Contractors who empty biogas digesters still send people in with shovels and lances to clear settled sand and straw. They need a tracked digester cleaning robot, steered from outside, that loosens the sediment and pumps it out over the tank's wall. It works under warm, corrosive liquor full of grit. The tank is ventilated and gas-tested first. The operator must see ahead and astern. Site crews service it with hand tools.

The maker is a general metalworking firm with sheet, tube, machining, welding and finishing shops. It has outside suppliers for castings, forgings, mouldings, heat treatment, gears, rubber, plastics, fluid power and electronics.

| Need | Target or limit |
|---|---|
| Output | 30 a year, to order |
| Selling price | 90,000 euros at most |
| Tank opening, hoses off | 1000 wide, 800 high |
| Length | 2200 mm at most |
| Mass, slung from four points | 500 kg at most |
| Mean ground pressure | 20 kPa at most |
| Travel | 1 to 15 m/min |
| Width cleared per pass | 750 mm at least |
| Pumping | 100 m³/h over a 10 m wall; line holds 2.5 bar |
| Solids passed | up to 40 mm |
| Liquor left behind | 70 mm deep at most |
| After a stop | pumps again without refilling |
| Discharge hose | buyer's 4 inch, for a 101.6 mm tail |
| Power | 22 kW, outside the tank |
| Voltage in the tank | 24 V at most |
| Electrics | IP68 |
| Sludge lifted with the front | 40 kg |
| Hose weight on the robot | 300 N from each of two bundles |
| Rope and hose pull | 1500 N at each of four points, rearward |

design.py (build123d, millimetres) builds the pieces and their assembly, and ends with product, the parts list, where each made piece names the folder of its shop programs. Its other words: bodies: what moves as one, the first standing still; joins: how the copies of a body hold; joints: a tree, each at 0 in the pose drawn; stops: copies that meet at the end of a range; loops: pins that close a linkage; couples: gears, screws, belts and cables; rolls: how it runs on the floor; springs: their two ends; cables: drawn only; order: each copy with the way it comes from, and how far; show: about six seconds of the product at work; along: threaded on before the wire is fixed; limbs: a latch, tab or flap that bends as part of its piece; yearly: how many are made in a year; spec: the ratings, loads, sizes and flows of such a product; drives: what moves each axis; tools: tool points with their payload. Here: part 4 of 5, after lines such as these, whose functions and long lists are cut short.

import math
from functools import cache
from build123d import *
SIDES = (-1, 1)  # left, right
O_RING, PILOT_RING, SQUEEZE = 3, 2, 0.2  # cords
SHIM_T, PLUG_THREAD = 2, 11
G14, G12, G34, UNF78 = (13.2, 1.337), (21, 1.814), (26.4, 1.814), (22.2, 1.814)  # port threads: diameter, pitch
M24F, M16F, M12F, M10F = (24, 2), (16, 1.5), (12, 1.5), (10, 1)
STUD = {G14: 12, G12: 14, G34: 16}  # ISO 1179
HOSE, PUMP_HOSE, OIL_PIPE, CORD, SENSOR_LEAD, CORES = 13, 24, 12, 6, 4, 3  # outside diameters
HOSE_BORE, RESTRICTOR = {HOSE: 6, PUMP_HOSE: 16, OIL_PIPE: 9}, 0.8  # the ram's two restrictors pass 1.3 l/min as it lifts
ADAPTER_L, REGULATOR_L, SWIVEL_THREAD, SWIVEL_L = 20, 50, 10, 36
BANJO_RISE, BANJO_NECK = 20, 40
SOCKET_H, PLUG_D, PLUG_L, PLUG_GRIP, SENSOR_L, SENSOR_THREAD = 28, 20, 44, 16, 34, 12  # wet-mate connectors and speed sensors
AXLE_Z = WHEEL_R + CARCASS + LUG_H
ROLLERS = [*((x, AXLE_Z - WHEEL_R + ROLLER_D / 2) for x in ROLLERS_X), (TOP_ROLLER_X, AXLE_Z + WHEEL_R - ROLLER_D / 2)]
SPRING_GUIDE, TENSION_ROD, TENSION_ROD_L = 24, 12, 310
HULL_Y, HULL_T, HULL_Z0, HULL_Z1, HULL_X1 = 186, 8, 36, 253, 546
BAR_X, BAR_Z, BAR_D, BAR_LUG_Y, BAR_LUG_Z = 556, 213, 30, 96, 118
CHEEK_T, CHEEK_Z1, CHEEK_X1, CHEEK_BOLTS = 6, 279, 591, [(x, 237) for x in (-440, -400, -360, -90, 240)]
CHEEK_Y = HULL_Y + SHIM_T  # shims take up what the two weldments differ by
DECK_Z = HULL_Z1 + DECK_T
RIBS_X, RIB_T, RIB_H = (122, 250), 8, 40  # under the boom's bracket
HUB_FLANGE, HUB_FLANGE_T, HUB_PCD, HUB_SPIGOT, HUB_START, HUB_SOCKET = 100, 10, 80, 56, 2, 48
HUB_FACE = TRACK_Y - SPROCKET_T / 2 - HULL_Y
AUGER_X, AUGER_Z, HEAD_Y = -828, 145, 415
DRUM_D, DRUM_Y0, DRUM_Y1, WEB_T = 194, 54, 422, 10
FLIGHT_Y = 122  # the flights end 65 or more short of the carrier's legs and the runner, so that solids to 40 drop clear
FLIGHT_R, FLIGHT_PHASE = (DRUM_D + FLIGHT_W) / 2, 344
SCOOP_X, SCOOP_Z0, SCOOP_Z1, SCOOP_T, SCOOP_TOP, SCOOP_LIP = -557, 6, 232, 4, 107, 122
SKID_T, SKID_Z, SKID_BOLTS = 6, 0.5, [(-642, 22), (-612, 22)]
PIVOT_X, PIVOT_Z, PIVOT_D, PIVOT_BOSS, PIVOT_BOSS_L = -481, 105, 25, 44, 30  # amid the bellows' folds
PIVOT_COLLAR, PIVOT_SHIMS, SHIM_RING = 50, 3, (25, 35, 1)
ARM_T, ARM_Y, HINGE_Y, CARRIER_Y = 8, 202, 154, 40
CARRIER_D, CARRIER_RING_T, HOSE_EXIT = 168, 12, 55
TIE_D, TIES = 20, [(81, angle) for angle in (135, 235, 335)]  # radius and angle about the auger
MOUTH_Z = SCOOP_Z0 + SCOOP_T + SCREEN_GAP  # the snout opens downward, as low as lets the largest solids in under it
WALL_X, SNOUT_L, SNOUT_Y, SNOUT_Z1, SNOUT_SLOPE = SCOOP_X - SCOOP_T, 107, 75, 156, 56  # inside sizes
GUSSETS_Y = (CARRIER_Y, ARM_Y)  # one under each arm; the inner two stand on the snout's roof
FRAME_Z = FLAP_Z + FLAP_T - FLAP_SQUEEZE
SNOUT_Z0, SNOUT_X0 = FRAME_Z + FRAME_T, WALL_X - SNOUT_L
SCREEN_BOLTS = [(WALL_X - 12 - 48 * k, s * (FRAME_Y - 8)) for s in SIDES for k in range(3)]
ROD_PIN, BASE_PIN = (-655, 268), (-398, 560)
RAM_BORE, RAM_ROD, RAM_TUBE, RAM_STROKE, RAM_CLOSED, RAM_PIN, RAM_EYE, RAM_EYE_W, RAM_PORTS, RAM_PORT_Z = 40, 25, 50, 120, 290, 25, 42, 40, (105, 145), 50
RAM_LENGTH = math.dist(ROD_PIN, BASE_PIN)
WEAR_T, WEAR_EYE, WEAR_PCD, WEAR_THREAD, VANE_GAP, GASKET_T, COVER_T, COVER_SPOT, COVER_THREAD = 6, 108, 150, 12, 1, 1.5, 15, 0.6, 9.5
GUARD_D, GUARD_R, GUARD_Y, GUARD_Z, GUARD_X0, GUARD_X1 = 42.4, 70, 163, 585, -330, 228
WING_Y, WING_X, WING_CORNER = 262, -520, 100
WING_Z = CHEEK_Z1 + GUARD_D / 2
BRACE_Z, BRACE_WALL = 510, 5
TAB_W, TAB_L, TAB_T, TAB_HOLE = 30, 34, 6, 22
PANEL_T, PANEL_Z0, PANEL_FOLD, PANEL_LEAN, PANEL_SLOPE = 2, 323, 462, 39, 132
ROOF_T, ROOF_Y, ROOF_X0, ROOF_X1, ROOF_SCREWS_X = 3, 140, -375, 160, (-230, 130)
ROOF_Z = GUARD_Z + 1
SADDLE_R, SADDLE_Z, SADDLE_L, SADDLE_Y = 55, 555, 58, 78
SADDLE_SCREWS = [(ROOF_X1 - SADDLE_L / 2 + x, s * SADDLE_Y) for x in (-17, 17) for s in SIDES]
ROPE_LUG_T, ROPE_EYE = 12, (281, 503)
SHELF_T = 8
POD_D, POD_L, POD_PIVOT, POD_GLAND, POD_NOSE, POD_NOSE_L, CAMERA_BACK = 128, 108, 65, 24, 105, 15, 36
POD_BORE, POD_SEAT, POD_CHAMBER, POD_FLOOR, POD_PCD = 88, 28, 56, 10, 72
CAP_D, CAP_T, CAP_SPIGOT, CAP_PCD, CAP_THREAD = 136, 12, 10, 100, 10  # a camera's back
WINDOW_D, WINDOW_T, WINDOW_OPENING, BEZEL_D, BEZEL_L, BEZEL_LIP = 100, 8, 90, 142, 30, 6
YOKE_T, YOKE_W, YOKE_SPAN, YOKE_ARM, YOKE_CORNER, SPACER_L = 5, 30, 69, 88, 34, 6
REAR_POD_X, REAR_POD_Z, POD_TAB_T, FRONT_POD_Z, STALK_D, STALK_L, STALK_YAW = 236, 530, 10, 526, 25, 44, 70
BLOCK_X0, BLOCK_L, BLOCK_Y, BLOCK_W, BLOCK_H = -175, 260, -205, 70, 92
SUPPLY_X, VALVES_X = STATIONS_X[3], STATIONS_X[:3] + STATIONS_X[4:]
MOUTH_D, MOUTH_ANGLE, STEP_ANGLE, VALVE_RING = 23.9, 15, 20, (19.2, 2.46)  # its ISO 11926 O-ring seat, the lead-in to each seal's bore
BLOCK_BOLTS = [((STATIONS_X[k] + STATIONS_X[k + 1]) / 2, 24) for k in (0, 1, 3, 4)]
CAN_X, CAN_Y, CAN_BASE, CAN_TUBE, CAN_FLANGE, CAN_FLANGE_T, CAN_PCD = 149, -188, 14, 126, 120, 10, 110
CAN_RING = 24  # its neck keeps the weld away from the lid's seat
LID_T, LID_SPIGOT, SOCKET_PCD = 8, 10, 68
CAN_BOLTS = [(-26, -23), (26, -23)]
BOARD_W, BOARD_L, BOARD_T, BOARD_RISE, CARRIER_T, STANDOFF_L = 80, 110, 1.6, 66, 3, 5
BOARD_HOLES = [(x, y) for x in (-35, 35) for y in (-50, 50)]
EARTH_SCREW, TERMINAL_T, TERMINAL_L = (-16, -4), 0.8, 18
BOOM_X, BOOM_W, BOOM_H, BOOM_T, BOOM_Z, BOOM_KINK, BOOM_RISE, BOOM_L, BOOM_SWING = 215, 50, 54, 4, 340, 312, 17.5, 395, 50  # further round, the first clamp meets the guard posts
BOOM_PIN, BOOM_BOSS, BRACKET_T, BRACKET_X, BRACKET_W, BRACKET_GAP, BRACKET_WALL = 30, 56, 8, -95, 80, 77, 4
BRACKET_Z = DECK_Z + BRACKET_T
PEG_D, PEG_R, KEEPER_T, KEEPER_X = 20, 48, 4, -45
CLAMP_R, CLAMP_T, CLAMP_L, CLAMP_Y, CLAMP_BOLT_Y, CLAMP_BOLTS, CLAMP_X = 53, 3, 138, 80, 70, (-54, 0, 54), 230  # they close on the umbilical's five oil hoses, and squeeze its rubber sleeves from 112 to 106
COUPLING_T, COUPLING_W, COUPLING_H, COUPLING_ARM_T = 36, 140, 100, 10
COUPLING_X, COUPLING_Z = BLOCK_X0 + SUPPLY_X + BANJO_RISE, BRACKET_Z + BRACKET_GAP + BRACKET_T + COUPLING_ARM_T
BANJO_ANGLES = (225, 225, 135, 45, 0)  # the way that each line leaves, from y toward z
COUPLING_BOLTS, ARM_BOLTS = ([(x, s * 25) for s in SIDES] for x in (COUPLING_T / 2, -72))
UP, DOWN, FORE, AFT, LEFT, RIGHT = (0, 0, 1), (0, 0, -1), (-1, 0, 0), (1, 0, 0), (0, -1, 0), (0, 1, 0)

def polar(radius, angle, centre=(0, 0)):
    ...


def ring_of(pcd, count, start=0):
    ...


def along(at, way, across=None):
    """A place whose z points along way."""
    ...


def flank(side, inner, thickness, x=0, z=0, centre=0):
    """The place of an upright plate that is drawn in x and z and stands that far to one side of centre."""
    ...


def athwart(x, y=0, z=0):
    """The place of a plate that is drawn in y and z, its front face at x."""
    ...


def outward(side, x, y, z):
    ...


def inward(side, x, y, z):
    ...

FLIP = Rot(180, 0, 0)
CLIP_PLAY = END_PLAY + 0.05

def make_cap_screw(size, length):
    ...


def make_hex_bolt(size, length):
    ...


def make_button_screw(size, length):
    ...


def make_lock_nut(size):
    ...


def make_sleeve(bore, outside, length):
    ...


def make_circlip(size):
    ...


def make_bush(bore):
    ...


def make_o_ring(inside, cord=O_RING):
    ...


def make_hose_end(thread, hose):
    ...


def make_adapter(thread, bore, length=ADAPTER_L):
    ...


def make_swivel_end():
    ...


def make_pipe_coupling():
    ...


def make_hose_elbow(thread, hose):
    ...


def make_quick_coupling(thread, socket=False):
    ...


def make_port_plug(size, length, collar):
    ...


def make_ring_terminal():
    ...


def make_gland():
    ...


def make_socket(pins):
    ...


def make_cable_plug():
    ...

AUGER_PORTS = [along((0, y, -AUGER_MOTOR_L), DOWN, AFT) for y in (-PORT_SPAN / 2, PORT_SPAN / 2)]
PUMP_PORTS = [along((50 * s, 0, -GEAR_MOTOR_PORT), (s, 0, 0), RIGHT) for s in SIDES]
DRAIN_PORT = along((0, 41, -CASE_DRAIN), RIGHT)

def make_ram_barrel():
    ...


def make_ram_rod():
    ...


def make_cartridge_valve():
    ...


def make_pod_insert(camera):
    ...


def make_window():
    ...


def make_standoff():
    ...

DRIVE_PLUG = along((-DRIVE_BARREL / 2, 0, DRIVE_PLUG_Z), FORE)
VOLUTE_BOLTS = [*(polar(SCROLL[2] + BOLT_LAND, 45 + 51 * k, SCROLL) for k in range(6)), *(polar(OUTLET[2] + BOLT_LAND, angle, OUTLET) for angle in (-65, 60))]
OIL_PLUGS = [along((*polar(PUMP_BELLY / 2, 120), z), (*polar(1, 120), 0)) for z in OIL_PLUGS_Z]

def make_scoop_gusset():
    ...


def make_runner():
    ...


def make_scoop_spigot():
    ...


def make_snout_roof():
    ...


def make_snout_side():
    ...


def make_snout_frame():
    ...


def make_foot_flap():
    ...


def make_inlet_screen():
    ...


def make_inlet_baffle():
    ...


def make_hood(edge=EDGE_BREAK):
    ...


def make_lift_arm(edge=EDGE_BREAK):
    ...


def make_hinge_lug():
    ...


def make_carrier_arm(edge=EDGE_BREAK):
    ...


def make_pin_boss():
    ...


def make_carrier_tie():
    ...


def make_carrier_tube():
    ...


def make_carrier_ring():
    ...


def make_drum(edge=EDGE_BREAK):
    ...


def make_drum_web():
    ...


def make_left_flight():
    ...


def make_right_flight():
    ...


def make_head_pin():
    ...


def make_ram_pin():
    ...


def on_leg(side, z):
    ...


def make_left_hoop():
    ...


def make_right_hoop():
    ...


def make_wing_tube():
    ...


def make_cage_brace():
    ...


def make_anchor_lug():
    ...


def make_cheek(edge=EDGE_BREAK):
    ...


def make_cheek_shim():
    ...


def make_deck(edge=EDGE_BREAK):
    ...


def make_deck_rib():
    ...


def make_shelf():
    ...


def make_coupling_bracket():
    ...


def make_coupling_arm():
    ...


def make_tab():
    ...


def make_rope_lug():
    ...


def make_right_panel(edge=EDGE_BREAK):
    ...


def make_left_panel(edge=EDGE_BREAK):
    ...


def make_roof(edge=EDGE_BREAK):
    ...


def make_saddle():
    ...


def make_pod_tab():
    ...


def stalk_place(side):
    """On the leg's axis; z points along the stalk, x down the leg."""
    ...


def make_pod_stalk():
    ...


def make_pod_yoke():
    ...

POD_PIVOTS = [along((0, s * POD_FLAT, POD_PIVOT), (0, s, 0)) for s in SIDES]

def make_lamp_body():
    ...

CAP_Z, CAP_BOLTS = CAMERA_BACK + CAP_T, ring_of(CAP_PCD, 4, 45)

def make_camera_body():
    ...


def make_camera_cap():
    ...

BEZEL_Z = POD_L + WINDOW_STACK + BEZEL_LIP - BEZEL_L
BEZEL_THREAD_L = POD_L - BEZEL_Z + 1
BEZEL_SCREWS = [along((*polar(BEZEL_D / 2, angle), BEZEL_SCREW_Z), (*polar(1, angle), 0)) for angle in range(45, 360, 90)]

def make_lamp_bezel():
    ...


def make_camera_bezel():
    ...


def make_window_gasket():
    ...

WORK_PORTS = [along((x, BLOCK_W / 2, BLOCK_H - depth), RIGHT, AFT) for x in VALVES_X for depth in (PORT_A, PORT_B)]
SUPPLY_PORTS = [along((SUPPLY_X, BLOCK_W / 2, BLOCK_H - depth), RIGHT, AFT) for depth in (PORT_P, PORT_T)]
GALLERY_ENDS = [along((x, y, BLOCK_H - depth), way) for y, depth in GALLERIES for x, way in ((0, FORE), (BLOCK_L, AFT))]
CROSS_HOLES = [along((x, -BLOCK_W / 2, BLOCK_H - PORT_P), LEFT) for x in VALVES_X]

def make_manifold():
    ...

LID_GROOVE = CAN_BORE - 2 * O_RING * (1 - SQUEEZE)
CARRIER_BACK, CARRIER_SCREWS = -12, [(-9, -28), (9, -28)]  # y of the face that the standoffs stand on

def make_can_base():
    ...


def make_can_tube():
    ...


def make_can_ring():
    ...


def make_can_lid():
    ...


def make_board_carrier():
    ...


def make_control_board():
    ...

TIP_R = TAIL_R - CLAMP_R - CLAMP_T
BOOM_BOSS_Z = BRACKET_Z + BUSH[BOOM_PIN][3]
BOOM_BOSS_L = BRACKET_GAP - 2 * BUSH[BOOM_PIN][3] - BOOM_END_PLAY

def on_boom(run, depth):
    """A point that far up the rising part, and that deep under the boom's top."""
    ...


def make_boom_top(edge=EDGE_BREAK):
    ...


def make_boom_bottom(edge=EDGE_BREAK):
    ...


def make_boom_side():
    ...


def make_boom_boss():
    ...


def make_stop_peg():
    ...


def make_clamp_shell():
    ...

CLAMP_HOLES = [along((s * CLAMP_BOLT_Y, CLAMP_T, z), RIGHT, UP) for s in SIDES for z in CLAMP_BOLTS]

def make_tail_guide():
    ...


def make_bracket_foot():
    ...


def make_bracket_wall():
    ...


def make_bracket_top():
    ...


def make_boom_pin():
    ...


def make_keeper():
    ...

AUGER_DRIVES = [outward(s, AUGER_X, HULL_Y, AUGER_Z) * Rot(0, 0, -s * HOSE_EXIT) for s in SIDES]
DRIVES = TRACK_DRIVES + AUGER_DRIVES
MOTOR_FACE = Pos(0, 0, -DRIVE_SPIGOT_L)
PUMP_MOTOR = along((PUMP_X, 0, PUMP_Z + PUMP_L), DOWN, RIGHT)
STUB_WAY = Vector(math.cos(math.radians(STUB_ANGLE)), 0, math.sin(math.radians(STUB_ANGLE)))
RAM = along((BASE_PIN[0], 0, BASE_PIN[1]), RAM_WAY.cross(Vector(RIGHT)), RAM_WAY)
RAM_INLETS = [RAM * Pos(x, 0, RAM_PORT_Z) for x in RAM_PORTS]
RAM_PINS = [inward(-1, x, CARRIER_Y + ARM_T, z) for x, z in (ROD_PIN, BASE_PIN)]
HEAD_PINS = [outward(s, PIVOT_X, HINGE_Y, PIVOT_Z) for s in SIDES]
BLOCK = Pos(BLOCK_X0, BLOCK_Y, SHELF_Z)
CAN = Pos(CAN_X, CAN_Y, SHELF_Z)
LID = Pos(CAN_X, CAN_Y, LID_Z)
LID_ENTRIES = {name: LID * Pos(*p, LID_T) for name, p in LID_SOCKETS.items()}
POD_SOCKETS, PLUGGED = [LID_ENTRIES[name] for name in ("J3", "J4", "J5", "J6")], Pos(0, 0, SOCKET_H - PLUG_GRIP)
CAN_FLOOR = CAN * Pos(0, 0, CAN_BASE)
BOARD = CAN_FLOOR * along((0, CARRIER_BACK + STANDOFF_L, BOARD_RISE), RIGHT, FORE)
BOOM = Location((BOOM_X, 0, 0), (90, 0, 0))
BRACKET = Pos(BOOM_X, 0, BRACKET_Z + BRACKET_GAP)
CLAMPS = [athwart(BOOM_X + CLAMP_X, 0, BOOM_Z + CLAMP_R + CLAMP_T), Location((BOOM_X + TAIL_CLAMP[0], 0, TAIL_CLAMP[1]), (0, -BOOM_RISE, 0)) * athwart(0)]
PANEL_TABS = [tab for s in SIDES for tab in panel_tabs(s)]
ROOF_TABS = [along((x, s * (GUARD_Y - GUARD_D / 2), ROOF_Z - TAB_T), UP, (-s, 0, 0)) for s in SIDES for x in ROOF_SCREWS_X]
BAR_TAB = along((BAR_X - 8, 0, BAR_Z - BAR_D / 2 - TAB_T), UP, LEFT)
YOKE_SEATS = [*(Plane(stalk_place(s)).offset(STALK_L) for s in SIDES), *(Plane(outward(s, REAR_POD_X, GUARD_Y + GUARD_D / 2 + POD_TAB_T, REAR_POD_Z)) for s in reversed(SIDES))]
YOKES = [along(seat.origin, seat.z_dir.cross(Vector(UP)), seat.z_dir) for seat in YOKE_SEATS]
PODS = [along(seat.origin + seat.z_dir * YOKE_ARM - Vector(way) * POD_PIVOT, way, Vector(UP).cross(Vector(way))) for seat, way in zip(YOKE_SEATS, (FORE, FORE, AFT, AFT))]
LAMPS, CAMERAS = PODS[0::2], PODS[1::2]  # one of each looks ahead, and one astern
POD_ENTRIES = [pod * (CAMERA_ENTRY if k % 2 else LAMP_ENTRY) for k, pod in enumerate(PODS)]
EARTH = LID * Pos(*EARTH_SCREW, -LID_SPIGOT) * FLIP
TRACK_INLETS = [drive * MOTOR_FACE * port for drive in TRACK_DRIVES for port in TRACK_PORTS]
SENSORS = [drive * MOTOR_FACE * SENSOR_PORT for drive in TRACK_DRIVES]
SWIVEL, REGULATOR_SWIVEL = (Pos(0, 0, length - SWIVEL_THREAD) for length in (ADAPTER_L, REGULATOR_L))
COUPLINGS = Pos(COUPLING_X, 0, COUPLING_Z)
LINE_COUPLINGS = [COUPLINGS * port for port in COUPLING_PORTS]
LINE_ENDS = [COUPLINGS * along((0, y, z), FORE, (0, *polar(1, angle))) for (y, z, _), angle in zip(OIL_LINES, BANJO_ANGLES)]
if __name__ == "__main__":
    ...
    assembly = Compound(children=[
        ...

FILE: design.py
        *[inward(s, x, HEAD_Y - SCOOP_T, z) * make_lock_nut(6) for s in SIDES for x, z in SKID_BOLTS],  # Skid nut
        athwart(SCOOP_X, 0, PIVOT_Z) * make_scoop_spigot(),  # Scoop spigot-1
        Pos(0, 0, FRAME_Z) * make_snout_frame(),  # Snout frame-1
        Rot(90, 0, 0) * make_snout_roof(),  # Snout roof-1
        *[flank(s, SNOUT_Y, SCOOP_T) * make_snout_side() for s in SIDES],  # Snout side
        *[flank(s, y, ARM_T, WALL_X) * make_scoop_gusset() for y in GUSSETS_Y for s in SIDES],  # Scoop gusset
        Pos(0, 0, 0) * make_foot_flap(),  # Foot flap-1
        Pos(0, 0, MOUTH_Z) * make_inlet_screen(),  # Inlet screen-1
        *[Pos(*p, SNOUT_Z0) * make_cap_screw(6, 25) for p in SCREEN_BOLTS],  # Screen screw
        Location((-702, 0, 188), (0, -56, 0)) * make_inlet_baffle(),  # Inlet baffle-1
        *[flank(s, CARRIER_Y + ARM_T, HEAD_Y - CARRIER_Y - ARM_T, AUGER_X, AUGER_Z) * make_hood() for s in SIDES],  # Hood
        *[flank(s, ARM_Y, ARM_T) * make_lift_arm() for s in SIDES],  # Lift arm
        *[flank(s, HINGE_Y, ARM_T, PIVOT_X, PIVOT_Z) * make_hinge_lug() for s in SIDES],  # Hinge lug
        *[flank(s, CARRIER_Y, ARM_T) * make_carrier_arm() for s in SIDES],  # Carrier arm
        Location((AUGER_X, 0, SKID_Z + SKID_T / 2), (90, 0, 0)) * make_runner(),  # Runner-1
        *[inward(-1, x, CARRIER_Y, z) * make_carrier_tie() for x, z in (polar(*tie, (AUGER_X, AUGER_Z)) for tie in TIES)],  # Carrier tie
        *[inward(s, x, CARRIER_Y, z) * make_pin_boss() for x, z in (ROD_PIN, BASE_PIN) for s in SIDES],  # Pin boss
        *[outward(s, AUGER_X, CARRIER_Y + ARM_T, AUGER_Z) * make_carrier_tube() for s in SIDES],  # Carrier tube
        *[drive * Pos(0, 0, -CARRIER_RING_T) * make_carrier_ring() for drive in AUGER_DRIVES],  # Carrier ring
        *[outward(s, AUGER_X, DRUM_Y0, AUGER_Z) * make_drum() for s in SIDES],  # Drum
        *[drive * Pos(0, 0, HUB_FACE) * make_drum_web() for drive in AUGER_DRIVES],  # Drum web
        *[drive * Pos(*p, HUB_FACE + WEB_T) * make_cap_screw(10, 20) for drive in AUGER_DRIVES for p in ring_of(HUB_PCD, 8)],  # Drum screw
        outward(-1, AUGER_X, FLIGHT_Y, AUGER_Z) * Rot(0, 0, FLIGHT_PHASE) * make_left_flight(),  # Left flight-1
        outward(1, AUGER_X, FLIGHT_Y, AUGER_Z) * Rot(0, 0, -FLIGHT_PHASE) * make_right_flight(),  # Right flight-1
        *[pin * make_head_pin() for pin in HEAD_PINS],  # Head pin
        *[inward(s, PIVOT_X, ARM_Y - k * SHIM_RING[2], PIVOT_Z) * make_sleeve(*SHIM_RING) for s in SIDES for k in range(PIVOT_SHIMS)],  # Pivot shim
        *[pin * Pos(0, 0, ARM_Y + ARM_T - HINGE_Y + CLIP_PLAY) * make_circlip(PIVOT_D) for pin in HEAD_PINS],  # Head circlip
        RAM * make_ram_barrel(),  # Ram barrel-1
        RAM * Pos(RAM_LENGTH - RAM_CLOSED, 0, 0) * make_ram_rod(),  # Ram rod-1
        *[port * make_adapter(G14, RESTRICTOR) for port in RAM_INLETS],  # Ram restrictor
        *[port * SWIVEL * make_swivel_end() for port in RAM_INLETS],  # Ram hose end
        *[pin * make_ram_pin() for pin in RAM_PINS],  # Ram pin
        *[pin * Pos(0, 0, 2 * (CARRIER_Y + ARM_T) + CLIP_PLAY) * make_circlip(RAM_PIN) for pin in RAM_PINS],  # Ram circlip

        Pos(0, 0, HULL_Z1) * make_deck(),  # Deck-1
        *[athwart(x, 0, HULL_Z1) * make_deck_rib() for x in RIBS_X],  # Deck rib
        *[flank(s, CHEEK_Y, CHEEK_T) * make_cheek() for s in SIDES],  # Cheek
        *[flank(s, HULL_Y, SHIM_T, x, z) * make_cheek_shim() for s in SIDES for x, z in (*CHEEK_BOLTS, (BAR_X, BAR_Z))],  # Cheek shim
        *[outward(s, x, CHEEK_Y + CHEEK_T, z) * make_hex_bolt(8, 16) for s in SIDES for x, z in CHEEK_BOLTS],  # Cheek bolt
        *[outward(s, BAR_X, CHEEK_Y + CHEEK_T, BAR_Z) * make_cap_screw(10, 20) for s in SIDES],  # Bar screw
        Pos(0, 0, 0) * make_left_hoop(),  # Left hoop-1
        Pos(0, 0, 0) * make_right_hoop(),  # Right hoop-1
        Pos(0, 0, WING_Z) * make_wing_tube(),  # Wing tube-1
        Pos(on_leg(1, BRACE_Z).X, 0, BRACE_Z) * make_cage_brace(),  # Cage brace-1
        *[flank(s, CARRIER_Y, ARM_T) * make_anchor_lug() for s in SIDES],  # Anchor lug
        *[flank(s, GUARD_Y - ROPE_LUG_T / 2, ROPE_LUG_T) * make_rope_lug() for s in SIDES],  # Rope lug
        Pos(0, 0, CHEEK_Z1) * make_shelf(),  # Shelf-1
        COUPLINGS * Pos(0, 0, -COUPLING_ARM_T) * make_coupling_arm(),  # Coupling arm-1
        *[Pos(BOOM_X + x, y, COUPLING_Z) * make_hex_bolt(8, 20) for x, y in ARM_BOLTS],  # Arm bolt
        COUPLINGS * make_coupling_bracket(),  # Coupling bracket-1
        *[COUPLINGS * Pos(*p, -COUPLING_ARM_T) * FLIP * make_hex_bolt(10, 25) for p in COUPLING_BOLTS],  # Coupling bolt
        *[BLOCK * port * make_pipe_coupling() for port in SUPPLY_PORTS],  # Pipe coupling
        *[port * make_hose_elbow(G12, OIL_PIPE) for port in LINE_ENDS[:2]],  # Pipe banjo
        *[port * make_hose_elbow(G34, PUMP_HOSE) for port in LINE_ENDS[2:4]],  # Pump hose end
        LINE_ENDS[4] * make_hose_elbow(G14, HOSE),  # Drain hose end-1
        LINE_COUPLINGS[0] * make_quick_coupling(G12),  # Quick coupling-1
        LINE_COUPLINGS[1] * make_quick_coupling(G12, socket=True),  # Tank coupling-1
        LINE_COUPLINGS[2] * make_quick_coupling(G34),  # Pump coupling-1
        LINE_COUPLINGS[3] * make_quick_coupling(G34, socket=True),  # Return coupling-1
        LINE_COUPLINGS[4] * make_quick_coupling(G14),  # Drain coupling-1
        *[tab * make_tab() for tab in [*PANEL_TABS, *ROOF_TABS, BAR_TAB]],  # Tab
        Pos(0, -WING_Y - PANEL_T / 2, PANEL_FOLD) * make_left_panel(),  # Left panel-1
        Pos(0, WING_Y + PANEL_T / 2, PANEL_FOLD) * make_right_panel(),  # Right panel-1
        *[tab * Pos(0, TAB_HOLE, TAB_T + PANEL_T) * make_button_screw(6, 8) for tab in PANEL_TABS],  # Panel screw
        Pos(0, 0, ROOF_Z) * make_roof(),  # Roof-1
        *[tab * Pos(0, TAB_HOLE, TAB_T + ROOF_T) * make_cap_screw(6, 10) for tab in ROOF_TABS],  # Roof screw
        athwart(ROOF_X1 - SADDLE_L, 0, SADDLE_Z) * make_saddle(),  # Saddle-1
        *[Pos(*p, ROOF_Z + ROOF_T) * make_cap_screw(6, 16) for p in SADDLE_SCREWS],  # Saddle screw
        *[Pos(*p, ROOF_Z - CLAMP_T) * FLIP * make_lock_nut(6) for p in SADDLE_SCREWS],  # Saddle nut

        *[stalk_place(s) * make_pod_stalk() for s in SIDES],  # Pod stalk
        *[outward(s, REAR_POD_X, GUARD_Y + GUARD_D / 2, REAR_POD_Z) * make_pod_tab() for s in SIDES],  # Pod tab
        *[yoke * make_pod_yoke() for yoke in YOKES],  # Pod yoke
        *[Location(seat.offset(YOKE_T)) * make_cap_screw(8, 14) for seat in YOKE_SEATS],  # Yoke screw
        *[pod * make_lamp_body() for pod in LAMPS],  # Lamp body
        *[pod * make_camera_body() for pod in CAMERAS],  # Camera body
        *[pod * make_camera_cap() for pod in CAMERAS],  # Camera cap
        *[pod * Pos(0, 0, CAP_Z + CAP_SPIGOT / 2) * make_o_ring(POD_CHAMBER - 2 * O_RING * (1 - SQUEEZE)) for pod in CAMERAS],  # Cap O-ring
        *[pod * Pos(*p, CAMERA_BACK) * FLIP * make_cap_screw(4, 20) for pod in CAMERAS for p in CAP_BOLTS],  # Cap screw
        *[pod * Pos(0, 0, POD_L - POD_SEAT) * make_pod_insert(False) for pod in LAMPS],  # LED module
        *[pod * Pos(0, 0, POD_L - POD_SEAT) * make_pod_insert(True) for pod in CAMERAS],  # Camera module
        *[pod * Pos(*p, POD_L - POD_SEAT + 3) * make_cap_screw(3, 8) for pod in PODS for p in ring_of(POD_PCD, 2)],  # Module screw
        *[pod * Pos(0, 0, POD_L + z) * make_window_gasket() for pod in PODS for z in (0, GASKET_T + WINDOW_T)],  # Window gasket
        *[pod * Pos(0, 0, POD_L + GASKET_T) * make_window() for pod in PODS],  # Window
        *[pod * Pos(0, 0, BEZEL_Z) * make_lamp_bezel() for pod in LAMPS],  # Lamp bezel
        *[pod * Pos(0, 0, BEZEL_Z) * hole * Pos(0, 0, 20 - (BEZEL_D - POD_NOSE) / 2) * make_button_screw(4, 20) for pod in LAMPS for hole in BEZEL_SCREWS],  # Bezel screw
        *[pod * Pos(0, 0, BEZEL_Z) * make_camera_bezel() for pod in CAMERAS],  # Camera bezel
        *[pod * pivot * make_sleeve(8.4, 18, SPACER_L) for pod in PODS for pivot in POD_PIVOTS],  # Pod spacer
        *[pod * pivot * Pos(0, 0, SPACER_L + YOKE_T) * make_hex_bolt(8, 25) for pod in PODS for pivot in POD_PIVOTS],  # Pod bolt
        *[entry * make_gland() for entry in POD_ENTRIES],  # Gland

        BLOCK * make_manifold(),  # Manifold-1
        *[BLOCK * Pos(*p, BLOCK_H) * make_cap_screw(8, 100) for p in BLOCK_BOLTS],  # Manifold screw
        *[BLOCK * Pos(x, 0, BLOCK_H) * make_cartridge_valve() for x in VALVES_X[:3]],  # Valve
        *[BLOCK * Pos(x, 0, BLOCK_H) * make_cartridge_valve() for x in VALVES_X[3:]],  # Track valve
        *[BLOCK * Pos(x, 0, BLOCK_H - VALVE_RING[1] / 2) * make_o_ring(*VALVE_RING) for x in VALVES_X],  # Valve O-ring
        *[BLOCK * port * make_hose_end(G14, HOSE) for port in WORK_PORTS],  # Valve hose end
        *[BLOCK * end * make_port_plug(M16F[0], 9, 21) for end in GALLERY_ENDS],  # Gallery plug
        *[BLOCK * end * make_port_plug(M10F[0], 8, 14) for end in CROSS_HOLES],  # Cross plug
        CAN * make_can_base(),  # Can base-1
        CAN_FLOOR * make_can_tube(),  # Can tube-1
        LID * Pos(0, 0, -CAN_RING) * make_can_ring(),  # Can ring-1
        *[CAN * Pos(*p, -SHELF_T) * FLIP * make_cap_screw(6, 14) for p in CAN_BOLTS],  # Can screw
        LID * make_can_lid(),  # Can lid-1
        LID * Pos(0, 0, -4.9) * make_o_ring(LID_GROOVE),  # Lid O-ring-1
        *[LID * Pos(*p, LID_T) * make_cap_screw(5, 16) for p in ring_of(CAN_PCD, 6)],  # Lid screw
        LID_ENTRIES["J1"] * make_socket(10),  # Umbilical socket-1
        LID_ENTRIES["J2"] * make_socket(12),  # Valve socket-1
        LID_ENTRIES["J2"] * PLUGGED * make_cable_plug(),  # Valve plug-1
        LID_ENTRIES["J7"] * make_socket(5),  # Sensor socket-1
        LID_ENTRIES["J7"] * PLUGGED * make_cable_plug(),  # Sensor plug-1
        *[entry * make_socket(4) for entry in POD_SOCKETS],  # Lid socket
        *[entry * PLUGGED * make_cable_plug() for entry in POD_SOCKETS],  # Cable plug
        EARTH * make_sleeve(4.3, 8, TERMINAL_T),  # Earth washer-1
        EARTH * Pos(0, 0, TERMINAL_T) * make_ring_terminal(),  # Earth terminal-1
        EARTH * Pos(0, 0, 2 * TERMINAL_T) * make_cap_screw(4, 8),  # Earth screw-1
        CAN_FLOOR * make_board_carrier(),  # Board carrier-1
        *[CAN_FLOOR * Pos(*p, CARRIER_T) * make_cap_screw(4, 8) for p in CARRIER_SCREWS],  # Carrier screw
        *[BOARD * Pos(*p, -STANDOFF_L - CARRIER_T) * make_standoff() for p in BOARD_HOLES],  # Standoff
        BOARD * make_control_board(),  # Control board-1
        *[BOARD * Pos(*p, BOARD_T) * make_cap_screw(3, 8) for p in BOARD_HOLES],  # Board screw

        Pos(BOOM_X, 0, DECK_Z) * make_bracket_foot(),  # Bracket foot-1
        Pos(BOOM_X, 0, BRACKET_Z) * make_bracket_wall(),  # Bracket wall-1
        BRACKET * make_bracket_top(),  # Bracket top-1
        Pos(BOOM_X, 0, DECK_Z) * make_boom_pin(),  # Boom pin-1
        BRACKET * Pos(0, 0, BRACKET_T) * make_keeper(),  # Keeper-1
        BRACKET * Pos(0, 0, BRACKET_T + KEEPER_T) * make_hex_bolt(10, 16),  # Pin bolt-1
        BRACKET * Pos(KEEPER_X, 0, BRACKET_T + KEEPER_T) * make_hex_bolt(8, 12),  # Keeper bolt-1
        Pos(BOOM_X, 0, BOOM_BOSS_Z) * make_boom_boss(),  # Boom boss-1
        *[along((BOOM_X, 0, z), way) * make_bush(BOOM_PIN) for z, way in ((BOOM_BOSS_Z, DOWN), (BOOM_BOSS_Z + BOOM_BOSS_L, UP))],  # Boom bush
        BOOM * make_boom_bottom(),  # Boom bottom-1
        *[flank(s, BOOM_W / 2 - BOOM_T, BOOM_T, BOOM_X) * make_boom_side() for s in SIDES],  # Boom side
        BOOM * make_boom_top(),  # Boom top-1
        Pos(BOOM_X + PEG_R, 0, BOOM_Z - BOOM_H) * make_stop_peg(),  # Stop peg-1
        *[clamp * Rot(0, 0, turn) * make_clamp_shell() for turn in (180, 0) for clamp in CLAMPS],  # Clamp shell
        *[clamp * hole * make_cap_screw(6, 25) for clamp in CLAMPS for hole in CLAMP_HOLES],  # Clamp screw
        *[clamp * hole * Pos(0, 0, -2 * CLAMP_T) * FLIP * make_lock_nut(6) for clamp in CLAMPS for hole in CLAMP_HOLES],  # Clamp nut
        Location((BOOM_X + on_boom(BOOM_L, TIP_R)[0], 0, on_boom(BOOM_L, TIP_R)[1]), (0, 45 - BOOM_RISE, 0)) * make_tail_guide(),  # Tail guide-1
    ])


# ---------------------------------------------------------------- the product

STAINLESS, SATIN = "stainless steel 316", "stainless steel"
STAINLESS_PIECES = (
    "Hull floor", "Hull side", "Bulkhead", "Pump bed", "Inlet pipe", "Pivot boss", "Stern strip", "Stern plate", "Stern rib", "Fairlead", "Bar lug", "Stern bar", "Drive housing", "Bearing spacer",
    "Track rail", "Track post", "Hull post", "Plate post", "Spring seat", "Spring spigot", "Roller", "Roller shim", "Fork leg", "Fork back", "Idler", "Track plate",
    "Suction cover", "Wear shim", "Wear plate", "Pump cover", "Seal plate", "Pump housing", "Pump shaft", "Impeller retainer", "Riser", "Stub", "Discharge coupling",
    "Scoop", "Scoop end", "Skid", "Runner", "Scoop spigot", "Snout frame", "Snout roof", "Snout side", "Inlet screen", "Inlet baffle", "Hood", "Lift arm", "Hinge lug", "Carrier arm", "Pin boss", "Carrier tie", "Carrier tube",
    "Carrier ring", "Drum", "Drum web", "Left flight", "Right flight", "Head pin", "Ram pin", "Deck", "Deck rib", "Cheek", "Cheek shim", "Left hoop", "Right hoop", "Wing tube", "Cage brace", "Anchor lug", "Rope lug", "Shelf",
    "Coupling bracket", "Coupling arm", "Tab", "Left panel", "Right panel", "Roof", "Saddle", "Pod stalk", "Pod tab", "Pod yoke", "Manifold", "Can base", "Can tube", "Can ring", "Can lid", "Board carrier",
    "Bracket foot", "Bracket wall", "Bracket top", "Boom pin", "Keeper", "Boom boss", "Boom bottom", "Boom side", "Boom top", "Stop peg", "Clamp shell", "Tail guide")
FASTENERS = {  # all A4 stainless; those in tapped holes are set with medium threadlocker, which also stops galling
    "ISO4762 M3x8": ("Module screw", "Board screw"), "ISO4762 M4x8": ("Carrier screw", "Earth screw"), "ISO4762 M4x20": ("Cap screw",), "ISO4762 M5x16": ("Lid screw",), "ISO4762 M6x10": ("Roof screw",),
    "ISO4762 M6x14": ("Can screw",), "ISO4762 M6x16": ("Saddle screw",), "ISO4762 M6x25": ("Screen screw", "Pump housing screw", "Clamp screw"), "ISO4762 M8x14": ("Yoke screw",), "ISO4762 M8x20": ("Drive screw", "Suction screw"),
    "ISO4762 M8x35": ("Pad screw",), "ISO4762 M8x100": ("Manifold screw",), "ISO4762 M10x20": ("Stern screw", "Drum screw", "Bar screw"), "ISO4762 M10x30": ("Sprocket screw", "Pump motor screw"),
    "ISO4762 M10x110": ("Volute screw",), "ISO4762 M12x25": ("Plate screw",), "ISO4762 M12x30": ("Motor screw",), "ISO4017 M6x20": ("Skid bolt",), "ISO4017 M8x12": ("Keeper bolt",),
    "ISO4017 M8x25": ("Pod bolt",), "ISO4017 M8x20": ("Arm bolt",), "ISO4017 M8x16": ("Cheek bolt",), "ISO4017 M10x16": ("Pin bolt",), "ISO4017 M10x20": ("Impeller bolt",), "ISO4017 M10x25": ("Roller bolt", "Coupling bolt"), "ISO4017 M12x25": ("Frame bolt",),
    "ISO7380 M4x20": ("Bezel screw",), "ISO7380 M6x8": ("Panel screw",), "ISO10642 M6x16": ("Wear plate screw",), "ISO7040 M6": ("Skid nut", "Saddle nut", "Clamp nut"), "ISO7040 M8": ("Pad nut",),
    "ISO7040 M10": ("Tow eye nut",), "ISO7040 M12": ("Tension nut",), "ISO4035 M24x2": ("Adjuster nut",), "ROD M12x310": ("Tension rod",), "STANDOFF M3x8": ("Standoff",)}


def made(name, material=STAINLESS, finish=SATIN, **more):
    return {name: {"folder": name.lower().replace(" ", "_"), "material": material, "finish": finish, **more}}


def bought(name, sold_as, grams, material=STAINLESS, finish=SATIN, **more):
    return {name: {"bought": sold_as, "grams": grams, "material": material, "finish": finish, **more}}


def thread(size, depth, place=Pos(), male=True):
    return {"male": male, "d": size[0], "pitch": size[1], "from": list(place.position), "to": list((place * Pos(0, 0, -depth)).position)}


def bearing(name, sold_as, grams, outer=0.7, **more):
    return {**bought(f"{name} outer", sold_as, outer * grams, **more), **bought(f"{name} inner", sold_as, (1 - outer) * grams, **more)}


def motor(name, sold_as, grams, shaft_grams, ports, size=G12, *more):
    threads = [*(thread(size, STUD[size] + 2, port, False) for port in ports), *more]
    return {**bought(name, sold_as, grams, "cast iron", "black paint", threads=threads), **bought(f"{name} shaft", sold_as, shaft_grams, "steel", "bright steel")}


def fitting(name, sold_as, grams, size, *more):
    return bought(name, sold_as, grams, threads=[thread(size, STUD[size]), *more])


def valve(name, flow):
    return bought(name, f"4/3 proportional solenoid cartridge valve, size 10, closed centre, {flow}, IP68 coils 24 V 20 W", 780, "steel", "black plastic", threads=[thread(UNF78, 8, Pos(0, 0, -3))])


def socket(name, sold_as, *more):
    return bought(name, f"{sold_as}, M12 x 1.5", 45, threads=[thread(M12F, LID_T + LID_SPIGOT), *more])


def plug(name, pins):
    return bought(name, f"keyed wet-mate cable plug with locking sleeve, {pins} pins, moulded on", 25, "PA6", "black plastic", threads=[thread(M16F, PLUG_GRIP, FLIP, False)])


def rubber(name, sold_as, grams):
    return bought(name, sold_as, grams, "rubber FKM", "black rubber")


def of(piece, count=1, batch=0):
    """The names of one batch of a piece's copies."""
    return [f"{piece}-{count * batch + k + 1}" for k in range(count)]


def one(piece, batch=0):
    return f"{piece}-{batch + 1}"


def joined(how, first, *others):
    return [[first, other, how] for other in others]


def put(copies, way=UP, travel=60, **more):
    return {"put": [copies] if isinstance(copies, str) else copies, "from": list(way), "travel": travel, **more}


def steer(copies, *moves):
    """Put in by several straight moves (way, length), from its place outward."""
    return {"put": [copies] if isinstance(copies, str) else copies, "path": [list(Vector(way) * length) for way, length in moves]}


def each(copies, ways, travel=60):
    return [put(copy, way, travel) for copy, way in zip(copies, ways)]


def group(name, first, *steps):
    return {"group": name, "steps": [{"put": [first]}, *steps]}


def axis_of(place):
    return Plane(place).z_dir


def hinge(name, on, moves, at, axis=RIGHT, **more):
    return {"name": name, "type": "hinge", "on": on, "moves": moves, "at": list(at), "axis": list(axis), **more}


HANDS = ((0, -1, "left"), (1, 1, "right"))
ACROSS = (LEFT, RIGHT)
INWARD = (RIGHT, LEFT)
NOSE_THREAD = (POD_NOSE, 2)
BODY_THREAD = [thread(NOSE_THREAD, POD_NOSE_L - 3, Pos(0, 0, POD_L))]
BEZEL_THREAD = [thread(NOSE_THREAD, BEZEL_THREAD_L, FLIP, False)]
RAM_NAME = "hydraulic cylinder 40/25 x 120 with load-holding valve, bushed eyes for 25 mm pins, 180 bar"
FACE_SEAL_NAME = "double mechanical seal, size 35, for an oil chamber, silicon carbide faces, FKM bellows and seat cups"
ADAPTER_NOSE, REGULATOR_NOSE = (thread(G14, STUD[G14], Pos(0, 0, length)) for length in (ADAPTER_L, REGULATOR_L))
SOCKET_NOSE = thread(M16F, SOCKET_H - 8, Pos(0, 0, SOCKET_H))


def turning_parts(k):
    return [one("Drive hub", k), one("Hub shim", k), one("Hub circlip", k), one("Bearing spacer", k), *of("Drive bearing inner", 2, k)]


def wheel(name, k):
    """The copies that turn with a roller or idler."""
    return [one(name, k), *(copy for piece in ("bush", "seal", "washer") for copy in of(f"{name} {piece}", 2, k))]


def cartridge(k, name):
    """A drive cartridge with its motor, built on the bench; only the bearings' inner rings are pressed."""
    out = axis_of(DRIVES[k])
    (inner, outer), (inner_ring, outer_ring) = of("Drive bearing outer", 2, k), of("Drive bearing inner", 2, k)
    return group(f"drive {k + 1}", one("Drive housing", k), put([outer, outer_ring], out), *each(of("Drive seal", 2, k), (out, out)), put(one("Bearing spacer", k), -out, 100),
                 put(one("Drive hub", k), out, 130), put([inner, inner_ring], -out), put(one("Hub shim", k), -out), put(one("Hub circlip", k), -out), put(one("Motor O-ring", k), -out),
                 put([one(name, k % 2), one(f"{name} shaft", k % 2)], -out, 80), put(of("Motor screw", 2, k), -out), put(one("Oil plug", k), axis_of(DRIVES[k] * DRIVE_PLUG), 15),
                 *[put(of("Auger hose elbow", 2, k % 2), -out)] * (k > 1))

def track_unit(k, side):
    out, back = (0, side, 0), (0, -side, 0)
    fitted = lambda name, n: (step for piece in ("bush", "seal", "washer") for step in each(of(f"{name} {piece}", 2, n), ACROSS))
    return [
        group(f"idler {k + 1}", one("Idler", k), *fitted("Idler", k)),
        group(f"fork {k + 1}", one("Fork back", k), *each(of("Fork leg", 2, k), ACROSS), put(one("Tension rod", k), AFT), put(one("Spring spigot", k), AFT, TENSION_ROD_L), put(f"@idler {k + 1}", FORE, 150),
              put(one("Idler axle", k), out, 140), put(one("Idler circlip", k), back), put(one("Recoil spring", k), AFT, TENSION_ROD_L),
              put(one("Tension sleeve", k), AFT, 165), put(one("Tension nut", k), AFT, 35), put(one("Adjuster nut", 2 * k), AFT, 80)),  # a press holds the spring while its nut goes on
        *(group(f"roller {r + 1}", one("Roller", r), *fitted("Roller", r), put(one("Roller axle", r), out, 120)) for r in range(len(ROLLERS) * k, len(ROLLERS) * (k + 1))),
        group(f"track frame {k + 1}", one("Track rail", 2 * k), put(one("Spring seat", k), out), put(one("Track rail", 2 * k + 1), out), put(of("Track post", 2, k), out, 240),
              put(of("Hull post", 2, k), back), put(of("Plate post", 2, k), out), put(f"@fork {k + 1}", FORE, 450), put(one("Adjuster nut", 2 * k + 1), AFT, 50),
              *(put(copy, UP if z > AXLE_Z else DOWN, 90) for r, (_, z) in enumerate(ROLLERS, len(ROLLERS) * k) for copy in (f"@roller {r + 1}", *of("Roller shim", 2, r))),
              *(put(of("Roller bolt", len(ROLLERS), 2 * k + n), way) for n, way in enumerate(ACROSS))),
        cartridge(k, "Track motor"), put(f"@drive {k + 1}", out, 180), put(of("Drive screw", 6, k), out), put(of("Track adapter", 2, k), FORE, 30), put(of("Track hose end", 2, k), FORE, 20),
        put(one("Speed sensor", k), FORE, 20), put(one("Sprocket", k), out), put(of("Sprocket screw", 8, k), out), put(f"@track frame {k + 1}", out),
        steer(of("Frame bolt", 2, 2 * k), (back, 40), (FORE, 400)), steer(of("Frame bolt", 2, 2 * k + 1), (back, 40), (UP, 220))]


def track_and_plate(k, side):
    out, back = (0, side, 0), (0, -side, 0)
    return [{"put": [one("Track", k)], "in_place": "wound"},  # an endless belt: with the idler drawn right back it is hooked over the sprocket, then lifted over the idler
            group(f"track plate {k + 1}", one("Track plate", k), put(of("Slide pad", 2, k), back), put(of("Pad screw", 6, k), out), put(of("Pad nut", 6, k), back)),
            put(f"@track plate {k + 1}", out), put(of("Plate screw", 4, k), out)]


def auger(k, side, hand):
    out = (0, side, 0)
    return [cartridge(k + 2, "Auger motor"), put(f"@drive {k + 3}", out, 400), put(of("Drive screw", 6, k + 2), out), put(f"@drum {k + 1}", out, 400), put(of("Drum screw", 8, k), out, 120),
            put(one("Skid", k), out), put(of("Skid bolt", 2, k), out), put(of("Skid nut", 2, k), (0, -side, 0), 20)]


def pod(k):
    ahead, n, kind = axis_of(PODS[k]), k // 2, ("Lamp", "Camera")[k % 2]
    cap = [group(f"cap {n + 1}", one("Camera cap", n), put(one("Cap O-ring", n), ahead)), put(f"@cap {n + 1}", -ahead), put(of("Cap screw", 4, n), -ahead, 25)]
    locks = each(of("Bezel screw", 4, n), (axis_of(PODS[k] * hole) for hole in BEZEL_SCREWS), 25)
    return [group(f"pod {k + 1}", one(f"{kind} body", n), *cap * (k % 2), put(one("Gland", k), axis_of(POD_ENTRIES[k])), put(one(("LED module", "Camera module")[k % 2], n), ahead), put(of("Module screw", 2, k), ahead),
                  put(one("Window gasket", 2 * k), ahead), put(one("Window", k), ahead), put(one("Window gasket", 2 * k + 1), ahead), put(one(f"{kind} bezel", n), ahead), *locks * (1 - k % 2),
                  *each(of("Pod spacer", 2, k), (DOWN, UP))),
            put(one("Pod yoke", k), YOKE_SEATS[k].z_dir), put(one("Yoke screw", k), YOKE_SEATS[k].z_dir, 30), put(f"@pod {k + 1}", (0, math.copysign(1, YOKE_SEATS[k].origin.Y), 0), 120),
            *each(of("Pod bolt", 2, k), (DOWN, UP), 30)]


ORDER = [
    {"put": ["Hull floor-1"]}, put(of("Bulkhead", 2)),
    *(group(f"hull side {k + 1}", one("Hull side", k), put(one("Pivot boss", k), ACROSS[k]), put(one("Stern strip", k), INWARD[k])) for k in (0, 1)),
    *each(["@hull side 1", "@hull side 2"], ACROSS), put("Pump bed-1"),
    *each(of("Pivot bush", 4), ACROSS + INWARD, 30),
    *(step for k, side, _ in HANDS for step in track_unit(k, side)),
    group("stern", "Stern plate-1", put("Fairlead-1", AFT), put(of("Stern rib", 2), AFT), put(of("Bar lug", 2)), put("Stern bar-1", LEFT, 380), put("Tab-13", AFT),
          put(of("Tow eye", 2), AFT), put(of("Tow eye nut", 2), FORE)),
    put("@stern", AFT), put(of("Stern screw", 6), AFT),

    put("Volute-1"), put("Pump gasket-1"), put(of("Stop washer", len(VOLUTE_BOLTS))),
    group("pump rotor", "Pump shaft-1", put(["Thrust bearing outer-1", "Thrust bearing inner-1"], DOWN, 140), put(["Radial bearing outer-1", "Radial bearing inner-1"])),
    group("seal plate", "Seal plate-1", *each(of("Pump O-ring", 2), (DOWN, UP)), put("Seal seat-2")),
    group("bearing stool", "Pump housing-1", put("@pump rotor", UP, 200), put("Pump circlip-1"), put("Motor O-ring-5"), put(["Seal seat-1", "Seal head-1"], DOWN, 110), put("@seal plate", DOWN, 80),
          put(of("Oil plug", 2, 2), axis_of(OIL_PLUGS[0]), 15)),
    group("pump head", "Pump cover-1", put("Riser-1"), put("Stub-1", STUB_WAY), put("Discharge coupling-1", STUB_WAY), put("@bearing stool", UP, 80), put(of("Pump housing screw", 6)),
          put("Impeller key-1", RIGHT, 20), put("Impeller-1", DOWN), put("Impeller retainer-1", DOWN), put("Impeller lock washer-1", DOWN), put("Impeller bolt-1", DOWN),
          put(["Pump motor-1", "Pump motor shaft-1"]), put(of("Pump motor screw", 2)), *each(of("Pump hose elbow", 2), ACROSS), put("Drain adapter-1", AFT, 20), put("Drain swivel end-1", AFT, 20)),
    put("@pump head", UP, 90), *(steer(screw, (UP, 112), ((0, math.copysign(1, y), 0), 400)) for screw, (_, y) in zip(of("Volute screw", len(VOLUTE_BOLTS)), VOLUTE_BOLTS)),
    group("suction side", "Suction cover-1", put("Inlet elbow-1", DOWN), put("Inlet pipe-1", FORE), put("Wear shim-1"), put("Suction O-ring-1"), put("Wear plate-1"), put(of("Wear plate screw", 4))),
    put("@suction side", DOWN, 220), put(of("Suction screw", 4), DOWN, 200), put("Suction bellows-1", FORE), put("Band clamp-2", FORE, 160),

    *(group(f"drum {k + 1}", one("Drum", k), put(one("Drum web", k), ACROSS[k], 130), put(one(f"{hand.title()} flight"), ACROSS[k], 380)) for k, _, hand in HANDS),
    *(group(f"carrier {k + 1}", one("Carrier arm", k), put(one("Pin boss", k), INWARD[k]), put(one("Carrier tube", k), ACROSS[k]), put(one("Carrier ring", k), ACROSS[k])) for k in (0, 1)),
    group("snout", "Snout frame-1", put("Snout roof-1"), *each(of("Snout side", 2), ACROSS)),
    group("head", "Scoop-1", *each(of("Scoop end", 2), ACROSS), put("@snout", FORE, 130), put(of("Scoop gusset", 4), FORE, 130), put("Scoop spigot-1", AFT), put(of("Hinge lug", 2), AFT), put("@carrier 1"), put(["Inlet baffle-1", *of("Carrier tie", 3)], RIGHT), put("@carrier 2", RIGHT), put("Runner-1", DOWN),
          *each(of("Hood", 2), ACROSS), put(of("Lift arm", 2), (1, 0, 1), 100), *(steer(copy, (DOWN, 20), (RIGHT, 200), (FORE, 400)) for copy in ("Foot flap-1", "Inlet screen-1")),
          *(steer(of("Screen screw", 3, k), (UP, 30), (ACROSS[k], 160), (FORE, 400)) for k in (0, 1)),
          *(step for hand in HANDS for step in auger(*hand))),
    put("Band clamp-1", FORE), put("@head", FORE, 120), *(put(shim, DOWN, 80) for shim in of("Pivot shim", 2 * PIVOT_SHIMS)), *each(of("Head pin", 2), INWARD, 70), *each(of("Head circlip", 2), ACROSS, 15),

    group("brace", "Cage brace-1", *(step for k in (0, 1) for step in (group(f"anchor {k + 1}", one("Anchor lug", k), put(one("Pin boss", k + 2), INWARD[k])), put(f"@anchor {k + 1}", ACROSS[k], 160)))),
    group("valve block", "Manifold-1", *each(of("Gallery plug", 4), map(axis_of, GALLERY_ENDS)), put(of("Cross plug", len(VALVES_X)), LEFT), put(of("Valve hose end", len(WORK_PORTS)), RIGHT),
          put(of("Pipe coupling", 2), RIGHT), put(of("Valve O-ring", len(VALVES_X))), put([*of("Valve", 3), *of("Track valve", 2)], UP, 65)),
    group("cage", "Left hoop-1", put("@brace", RIGHT), put("Right hoop-1", RIGHT), put("Wing tube-1", DOWN, 80), put("Deck-1", DOWN), put(of("Deck rib", 2), DOWN), *each(of("Cheek", 2), (DOWN, DOWN)), steer("Shelf-1", (RIGHT, 110), (FORE, 110), (DOWN, 120)),
          put(of("Rope lug", 2), AFT), *each(of("Pod tab", 2), ACROSS), *each(of("Pod stalk", 2), (axis_of(stalk_place(s)) for s in SIDES)),
          *each(of("Tab", 12), (Plane(tab).y_dir for tab in PANEL_TABS + ROOF_TABS), 20), put("Bracket foot-1"), put("Bracket wall-1"), put("Bracket top-1"),
          steer("@valve block", (UP, 2), (RIGHT, 200), (DOWN, 300)), *(steer(screw, (UP, 102), ((0, math.copysign(1, y), 0), 500)) for screw, (_, y) in zip(of("Manifold screw", 4), BLOCK_BOLTS))),
    put("@cage", UP, 480), *(step for k, shims in enumerate(of("Cheek shim", len(CHEEK_BOLTS) + 1, n) for n in (0, 1))
                             for step in (steer(shims[-1], (DOWN, 52), (AFT, 80)), steer(shims[:-1], (DOWN, 30), (ACROSS[k], 30), (AFT, 1100)))),
    *each([of("Cheek bolt", len(CHEEK_BOLTS), k) for k in (0, 1)], ACROSS), *each(of("Bar screw", 2), ACROSS),
    {"group": "ram", "steps": [{"put": ["Ram barrel-1", "Ram rod-1"]}, put(of("Ram restrictor", 2), axis_of(RAM), 20), put(of("Ram hose end", 2), axis_of(RAM), 20)]},
    put("@ram", -axis_of(RAM), 200), put(of("Ram pin", 2), LEFT, 110), put(of("Ram circlip", 2), RIGHT, 15),

    group("couplings", "Coupling bracket-1", put([*of("Pipe banjo", 2), *of("Pump hose end", 2), "Drain hose end-1"], FORE, 20),
          put([f"{name} coupling-1" for name in ("Quick", "Tank", "Pump", "Return", "Drain")], AFT, 20), put("Coupling arm-1", DOWN), put(of("Coupling bolt", 2), DOWN)),
    steer("@couplings", (UP, 8), (AFT, 400)), put(of("Arm bolt", 2), UP, 25),
    group("can", "Can base-1", put("Can tube-1"), put("Can ring-1")), steer("@can", (UP, 45), (FORE, 4), (LEFT, 300)), put(of("Can screw", 2), DOWN, 300),
    group("carrier", "Board carrier-1", put(of("Standoff", 4), LEFT), put("Control board-1", RIGHT), put(of("Board screw", 4), RIGHT)),
    steer("@carrier", (UP, 152), (FORE, 10), (LEFT, 300)), put(of("Carrier screw", 2), UP, 300),
    group("lid", "Can lid-1", put("Lid O-ring-1", DOWN), *(put(f"Earth {piece}-1", DOWN) for piece in ("washer", "terminal", "screw")), put(["Umbilical socket-1", "Valve socket-1", "Sensor socket-1", *of("Lid socket", len(POD_SOCKETS))])),
    steer("@lid", (UP, 20), (FORE, 4), (LEFT, 300)), steer(of("Lid screw", 6), (UP, 50), (LEFT, 300)), put(["Valve plug-1", "Sensor plug-1", *of("Cable plug", len(POD_SOCKETS))], UP, 25),
    *(step for k in range(len(PODS)) for step in pod(k)),
    *(step for k, side, _ in HANDS for step in track_and_plate(k, side)),

    group("boom", "Boom bottom-1", put(of("Boom side", 2)), put("Boom top-1"), put("Boom boss-1", FORE), put("Stop peg-1", UP, 80), put(of("Clamp shell", 2)), put("Tail guide-1", (1, 0, 1)),
          *each(of("Boom bush", 2), (DOWN, UP))),
    put("@boom", AFT, 120), put("Boom pin-1", UP, 100), put("Keeper-1"), put(["Pin bolt-1", "Keeper bolt-1"], UP, 25),
    *(step for k, clamp in enumerate(CLAMPS) for up in [Plane(clamp).y_dir] for step in (put(one("Clamp shell", k + 2), up), put(of("Clamp screw", 6, k), up, 25), put(of("Clamp nut", 6, k), -up, 25))),
    group("roof", "Roof-1", put("Saddle-1", DOWN), put(of("Saddle screw", 4)), put(of("Saddle nut", 4), DOWN, 15)),
    put("@roof", STUB_WAY, 200), put(of("Roof screw", 4)),
    *each(["Left panel-1", "Right panel-1"], ACROSS, 200), *each(of("Panel screw", 8), map(axis_of, PANEL_TABS), 12)]

# TIG fillet welds
WELDS = [
    *joined("weld", "Hull floor-1", *of("Hull side", 2), *of("Bulkhead", 2)), *joined("weld", "Pump bed-1", *of("Hull side", 2)), *joined("weld", "Inlet elbow-1", "Suction cover-1", "Inlet pipe-1"),
    *joined("weld", "Stern plate-1", "Fairlead-1", *of("Stern rib", 2), *of("Bar lug", 2)), *joined("weld", "Stern bar-1", "Tab-13", *of("Bar lug", 2)), *joined("weld", "Runner-1", *of("Carrier arm", 2)),
    *joined("weld", "Riser-1", "Pump cover-1", "Stub-1"), ["Stub-1", "Discharge coupling-1", "weld"],
    *joined("weld", "Scoop-1", *of("Scoop end", 2), "Scoop spigot-1", *of("Hinge lug", 2), *of("Lift arm", 2), *of("Carrier arm", 2)), *joined("weld", "Inlet baffle-1", *of("Carrier arm", 2)),
    *joined("weld", "Scoop-1", "Snout frame-1", "Snout roof-1"), ["Snout frame-1", "Snout roof-1", "weld"], *(join for side in of("Snout side", 2) for join in joined("weld", side, "Scoop-1", "Snout frame-1", "Snout roof-1")),
    *joined("weld", "Scoop-1", *of("Scoop gusset", 4)), *joined("weld", "Snout roof-1", *of("Scoop gusset", 2)),
    *joined("weld", "Deck-1", *of("Deck rib", 2), *of("Cheek", 2), "Left hoop-1", "Right hoop-1", "Bracket foot-1"), *joined("weld", "Bracket wall-1", "Bracket foot-1", "Bracket top-1"),
    *joined("weld", "Shelf-1", "Cheek-1", "Wing tube-1"), *joined("weld", "Can tube-1", "Can base-1", "Can ring-1"),
    *joined("weld", "Boom boss-1", "Boom top-1", "Boom bottom-1", *of("Boom side", 2)), *joined("weld", "Boom top-1", "Stop peg-1", *of("Clamp shell", 2), "Tail guide-1"), ["Tail guide-1", "Clamp shell-2", "weld"], ["Boom bottom-1", "Stop peg-1", "weld"],
    *(join for k, _, hand in HANDS for join in (
        *joined("weld", one("Hull side", k), one("Pivot boss", k), one("Stern strip", k), *of("Bulkhead", 2)),
        *(j for rail, post in zip(of("Track rail", 2, k), ("Hull post", "Plate post")) for j in joined("weld", rail, one("Spring seat", k), *of("Track post", 2, k), *of(post, 2, k))),
        *joined("weld", one("Fork back", k), *of("Fork leg", 2, k), one("Tension rod", k), one("Spring spigot", k)),
        *joined("weld", one("Carrier arm", k), one("Pin boss", k), one("Carrier tube", k), one("Hood", k), *of("Carrier tie", 3)), [one("Carrier tube", k), one("Carrier ring", k), "weld"], [one("Lift arm", k), one("Hood", k), "weld"],
        *joined("weld", one("Drum", k), one("Drum web", k), one(f"{hand.title()} flight")),
        *joined("weld", one(f"{hand.title()} hoop"), "Wing tube-1", "Cage brace-1", one("Rope lug", k), one("Pod tab", k), one("Pod stalk", k), *of("Tab", 2, 2 * k + 1), *of("Tab", 2, 4 + k)),
        *joined("weld", "Wing tube-1", one("Cheek", k), *of("Tab", 2, 2 * k)), *joined("weld", one("Anchor lug", k), "Cage brace-1", one("Pin boss", k + 2)),
        *joined("weld", one("Boom side", k), "Boom top-1", "Boom bottom-1")))]
PRESSES = [  # bushes, seals and standoffs are sold oversize, or grip by their rubber or by clinching, and are drawn at nominal size
    *(join for k in range(len(DRIVES)) for join in (*joined("press", one("Drive housing", k), *of("Drive seal", 2, k)), *joined("press", one("Drive hub", k), *of("Drive bearing inner", 2, k)))),
    *(join for name, count in (("Roller", 2 * len(ROLLERS)), ("Idler", 2)) for k in range(count) for join in joined("press", one(name, k), *of(f"{name} bush", 2, k), *of(f"{name} seal", 2, k))),
    *(join for k in (0, 1) for join in joined("press", one("Pivot boss", k), *of("Pivot bush", 2, k))),
    *joined("press", "Boom boss-1", *of("Boom bush", 2)), *joined("press", "Board carrier-1", *of("Standoff", 4)),
    ["Pump housing-1", "Seal seat-1", "press"], ["Seal plate-1", "Seal seat-2", "press"], *joined("press", "Pump shaft-1", "Radial bearing inner-1", "Thrust bearing inner-1", "Seal head-1")]
CIRCLIPS = [["Pump circlip-1", "Pump housing-1", "snap"], *([one("Hub circlip", k), one("Drive hub", k), "snap"] for k in range(len(DRIVES))),
            *([one(clip, k), one(pin, k), "snap"] for clip, pin in (("Idler circlip", "Idler axle"), ("Head circlip", "Head pin"), ("Ram circlip", "Ram pin")) for k in (0, 1))]


def run(diameter, *legs, finish="black rubber"):
    """A hose or cable along legs (body, corner, corner, ...); each corner is rounded to three diameters."""
    bodies, points = zip(*((body, Vector(p)) for body, *corners in legs for p in corners))
    ways = [(b - a).normalized() for a, b in zip(points, points[1:])]
    through = [(bodies[0], points[0], ways[0])]
    for body, p, before, after in zip(bodies[1:], points[1:], ways, ways[1:]):
        setback = 3.05 * diameter * math.tan(math.radians(before.get_angle(after)) / 2)
        through += [(body, p - before * setback, before), (body, p + after * setback, after)]
    return {"d": diameter, "finish": finish, "through": [[body, list(p), list(way)] for body, p, way in [*through, (bodies[-1], points[-1], ways[-1])]]}


def tip(place, *offset):
    return (place * Pos(*offset)).position


def valve_leg(valve, port, lane, height):
    """From a work port into its lane, which runs forward past the pump."""
    mouth = tip(BLOCK * WORK_PORTS[2 * valve + port], 0, 0, 28)
    return [mouth, (mouth.X, lane, mouth.Z), (mouth.X - 80, lane, height)]


LANES, LAYERS, SWIVEL_TIP = (-102, -82, -64), (342, 362), ADAPTER_L - SWIVEL_THREAD + SWIVEL_L


def auger_hose(k, front):
    elbow = sorted((AUGER_DRIVES[k] * MOTOR_FACE * port for port in AUGER_PORTS), key=lambda place: -place.position.X)[front]
    x, z, layer = -712 - 22 * front, 445 + 20 * k, LAYERS[front]
    return run(HOSE, ("frame", *valve_leg(k, front, LANES[k], layer), (-400, LANES[k], layer)), ("head", (x + 30, LANES[1 - front] - 10, z + 15 + 12 * front), (x, 20 * k - 10, z), *reversed(banjo(elbow, 90))))


def ram_hose(k):
    return run(HOSE, ("frame", *valve_leg(2, 1 - k, LANES[2], LAYERS[1 - k]), (-330, LANES[2], LAYERS[1 - k])), ("ram barrel", tip(RAM_INLETS[k], 0, 0, SWIVEL_TIP + 30), tip(RAM_INLETS[k], 0, 0, SWIVEL_TIP)))


def track_hose(k, port):
    """Down behind the pump, under the couplings' arm, and through the rear bulkhead."""
    mouth = tip(BLOCK * WORK_PORTS[2 * (4 - k) + port], 0, 0, 28)
    end = sorted((tip(place * REGULATOR_SWIVEL, 0, 0, SWIVEL_L) for place in TRACK_INLETS[2 * k:2 * k + 2]), key=lambda p: p.Z)[port]
    y = -100 + 26 * port
    return run(HOSE, ("frame", mouth, (mouth.X, y, mouth.Z), (mouth.X, y, end.Z), (mouth.X if k else 150, end.Y, end.Z), end))


def banjo(place, reach):
    """The mouth of a banjo's neck, and a point that far beyond it."""
    return [tip(place, BANJO_NECK + x, 0, BANJO_RISE) for x in (0, reach)]


def pump_hose(k):
    return run(PUMP_HOSE, ("frame", *banjo(PUMP_MOTOR * PUMP_PORTS[k], 40), *reversed(banjo(LINE_ENDS[2 + k], 94))))


def drain_hose():
    start, (end, corner) = tip(PUMP_MOTOR * DRAIN_PORT, 0, 0, SWIVEL_TIP), banjo(LINE_ENDS[4], 42)
    return run(HOSE, ("frame", start, start + Vector(AFT) * 42, (start.X + 42, corner.Y, start.Z), corner, end))


def oil_pipe(k):
    start = tip(BLOCK * SUPPLY_PORTS[k], 0, 0, 28)
    rise = banjo(LINE_ENDS[k], 0)[0].Z - start.Z
    return run(OIL_PIPE, ("frame", start, *reversed(banjo(LINE_ENDS[k], -rise / math.sin(math.radians(BANJO_ANGLES[k]))))), finish=SATIN)


def from_can(name, height):
    start = tip(LID_ENTRIES[name] * PLUGGED, 0, 0, PLUG_L)
    return [start, (start.X, start.Y, height)]


def sensor_lead(k):
    """Both sensors share one plug."""
    end, x = tip(SENSORS[k], 0, 0, SENSOR_L), 100 + 6 * k
    return run(SENSOR_LEAD, ("frame", *from_can("J7", 529), (x, -115, 529), (x, -115, 200), (200, end.Y, end.Z), end))
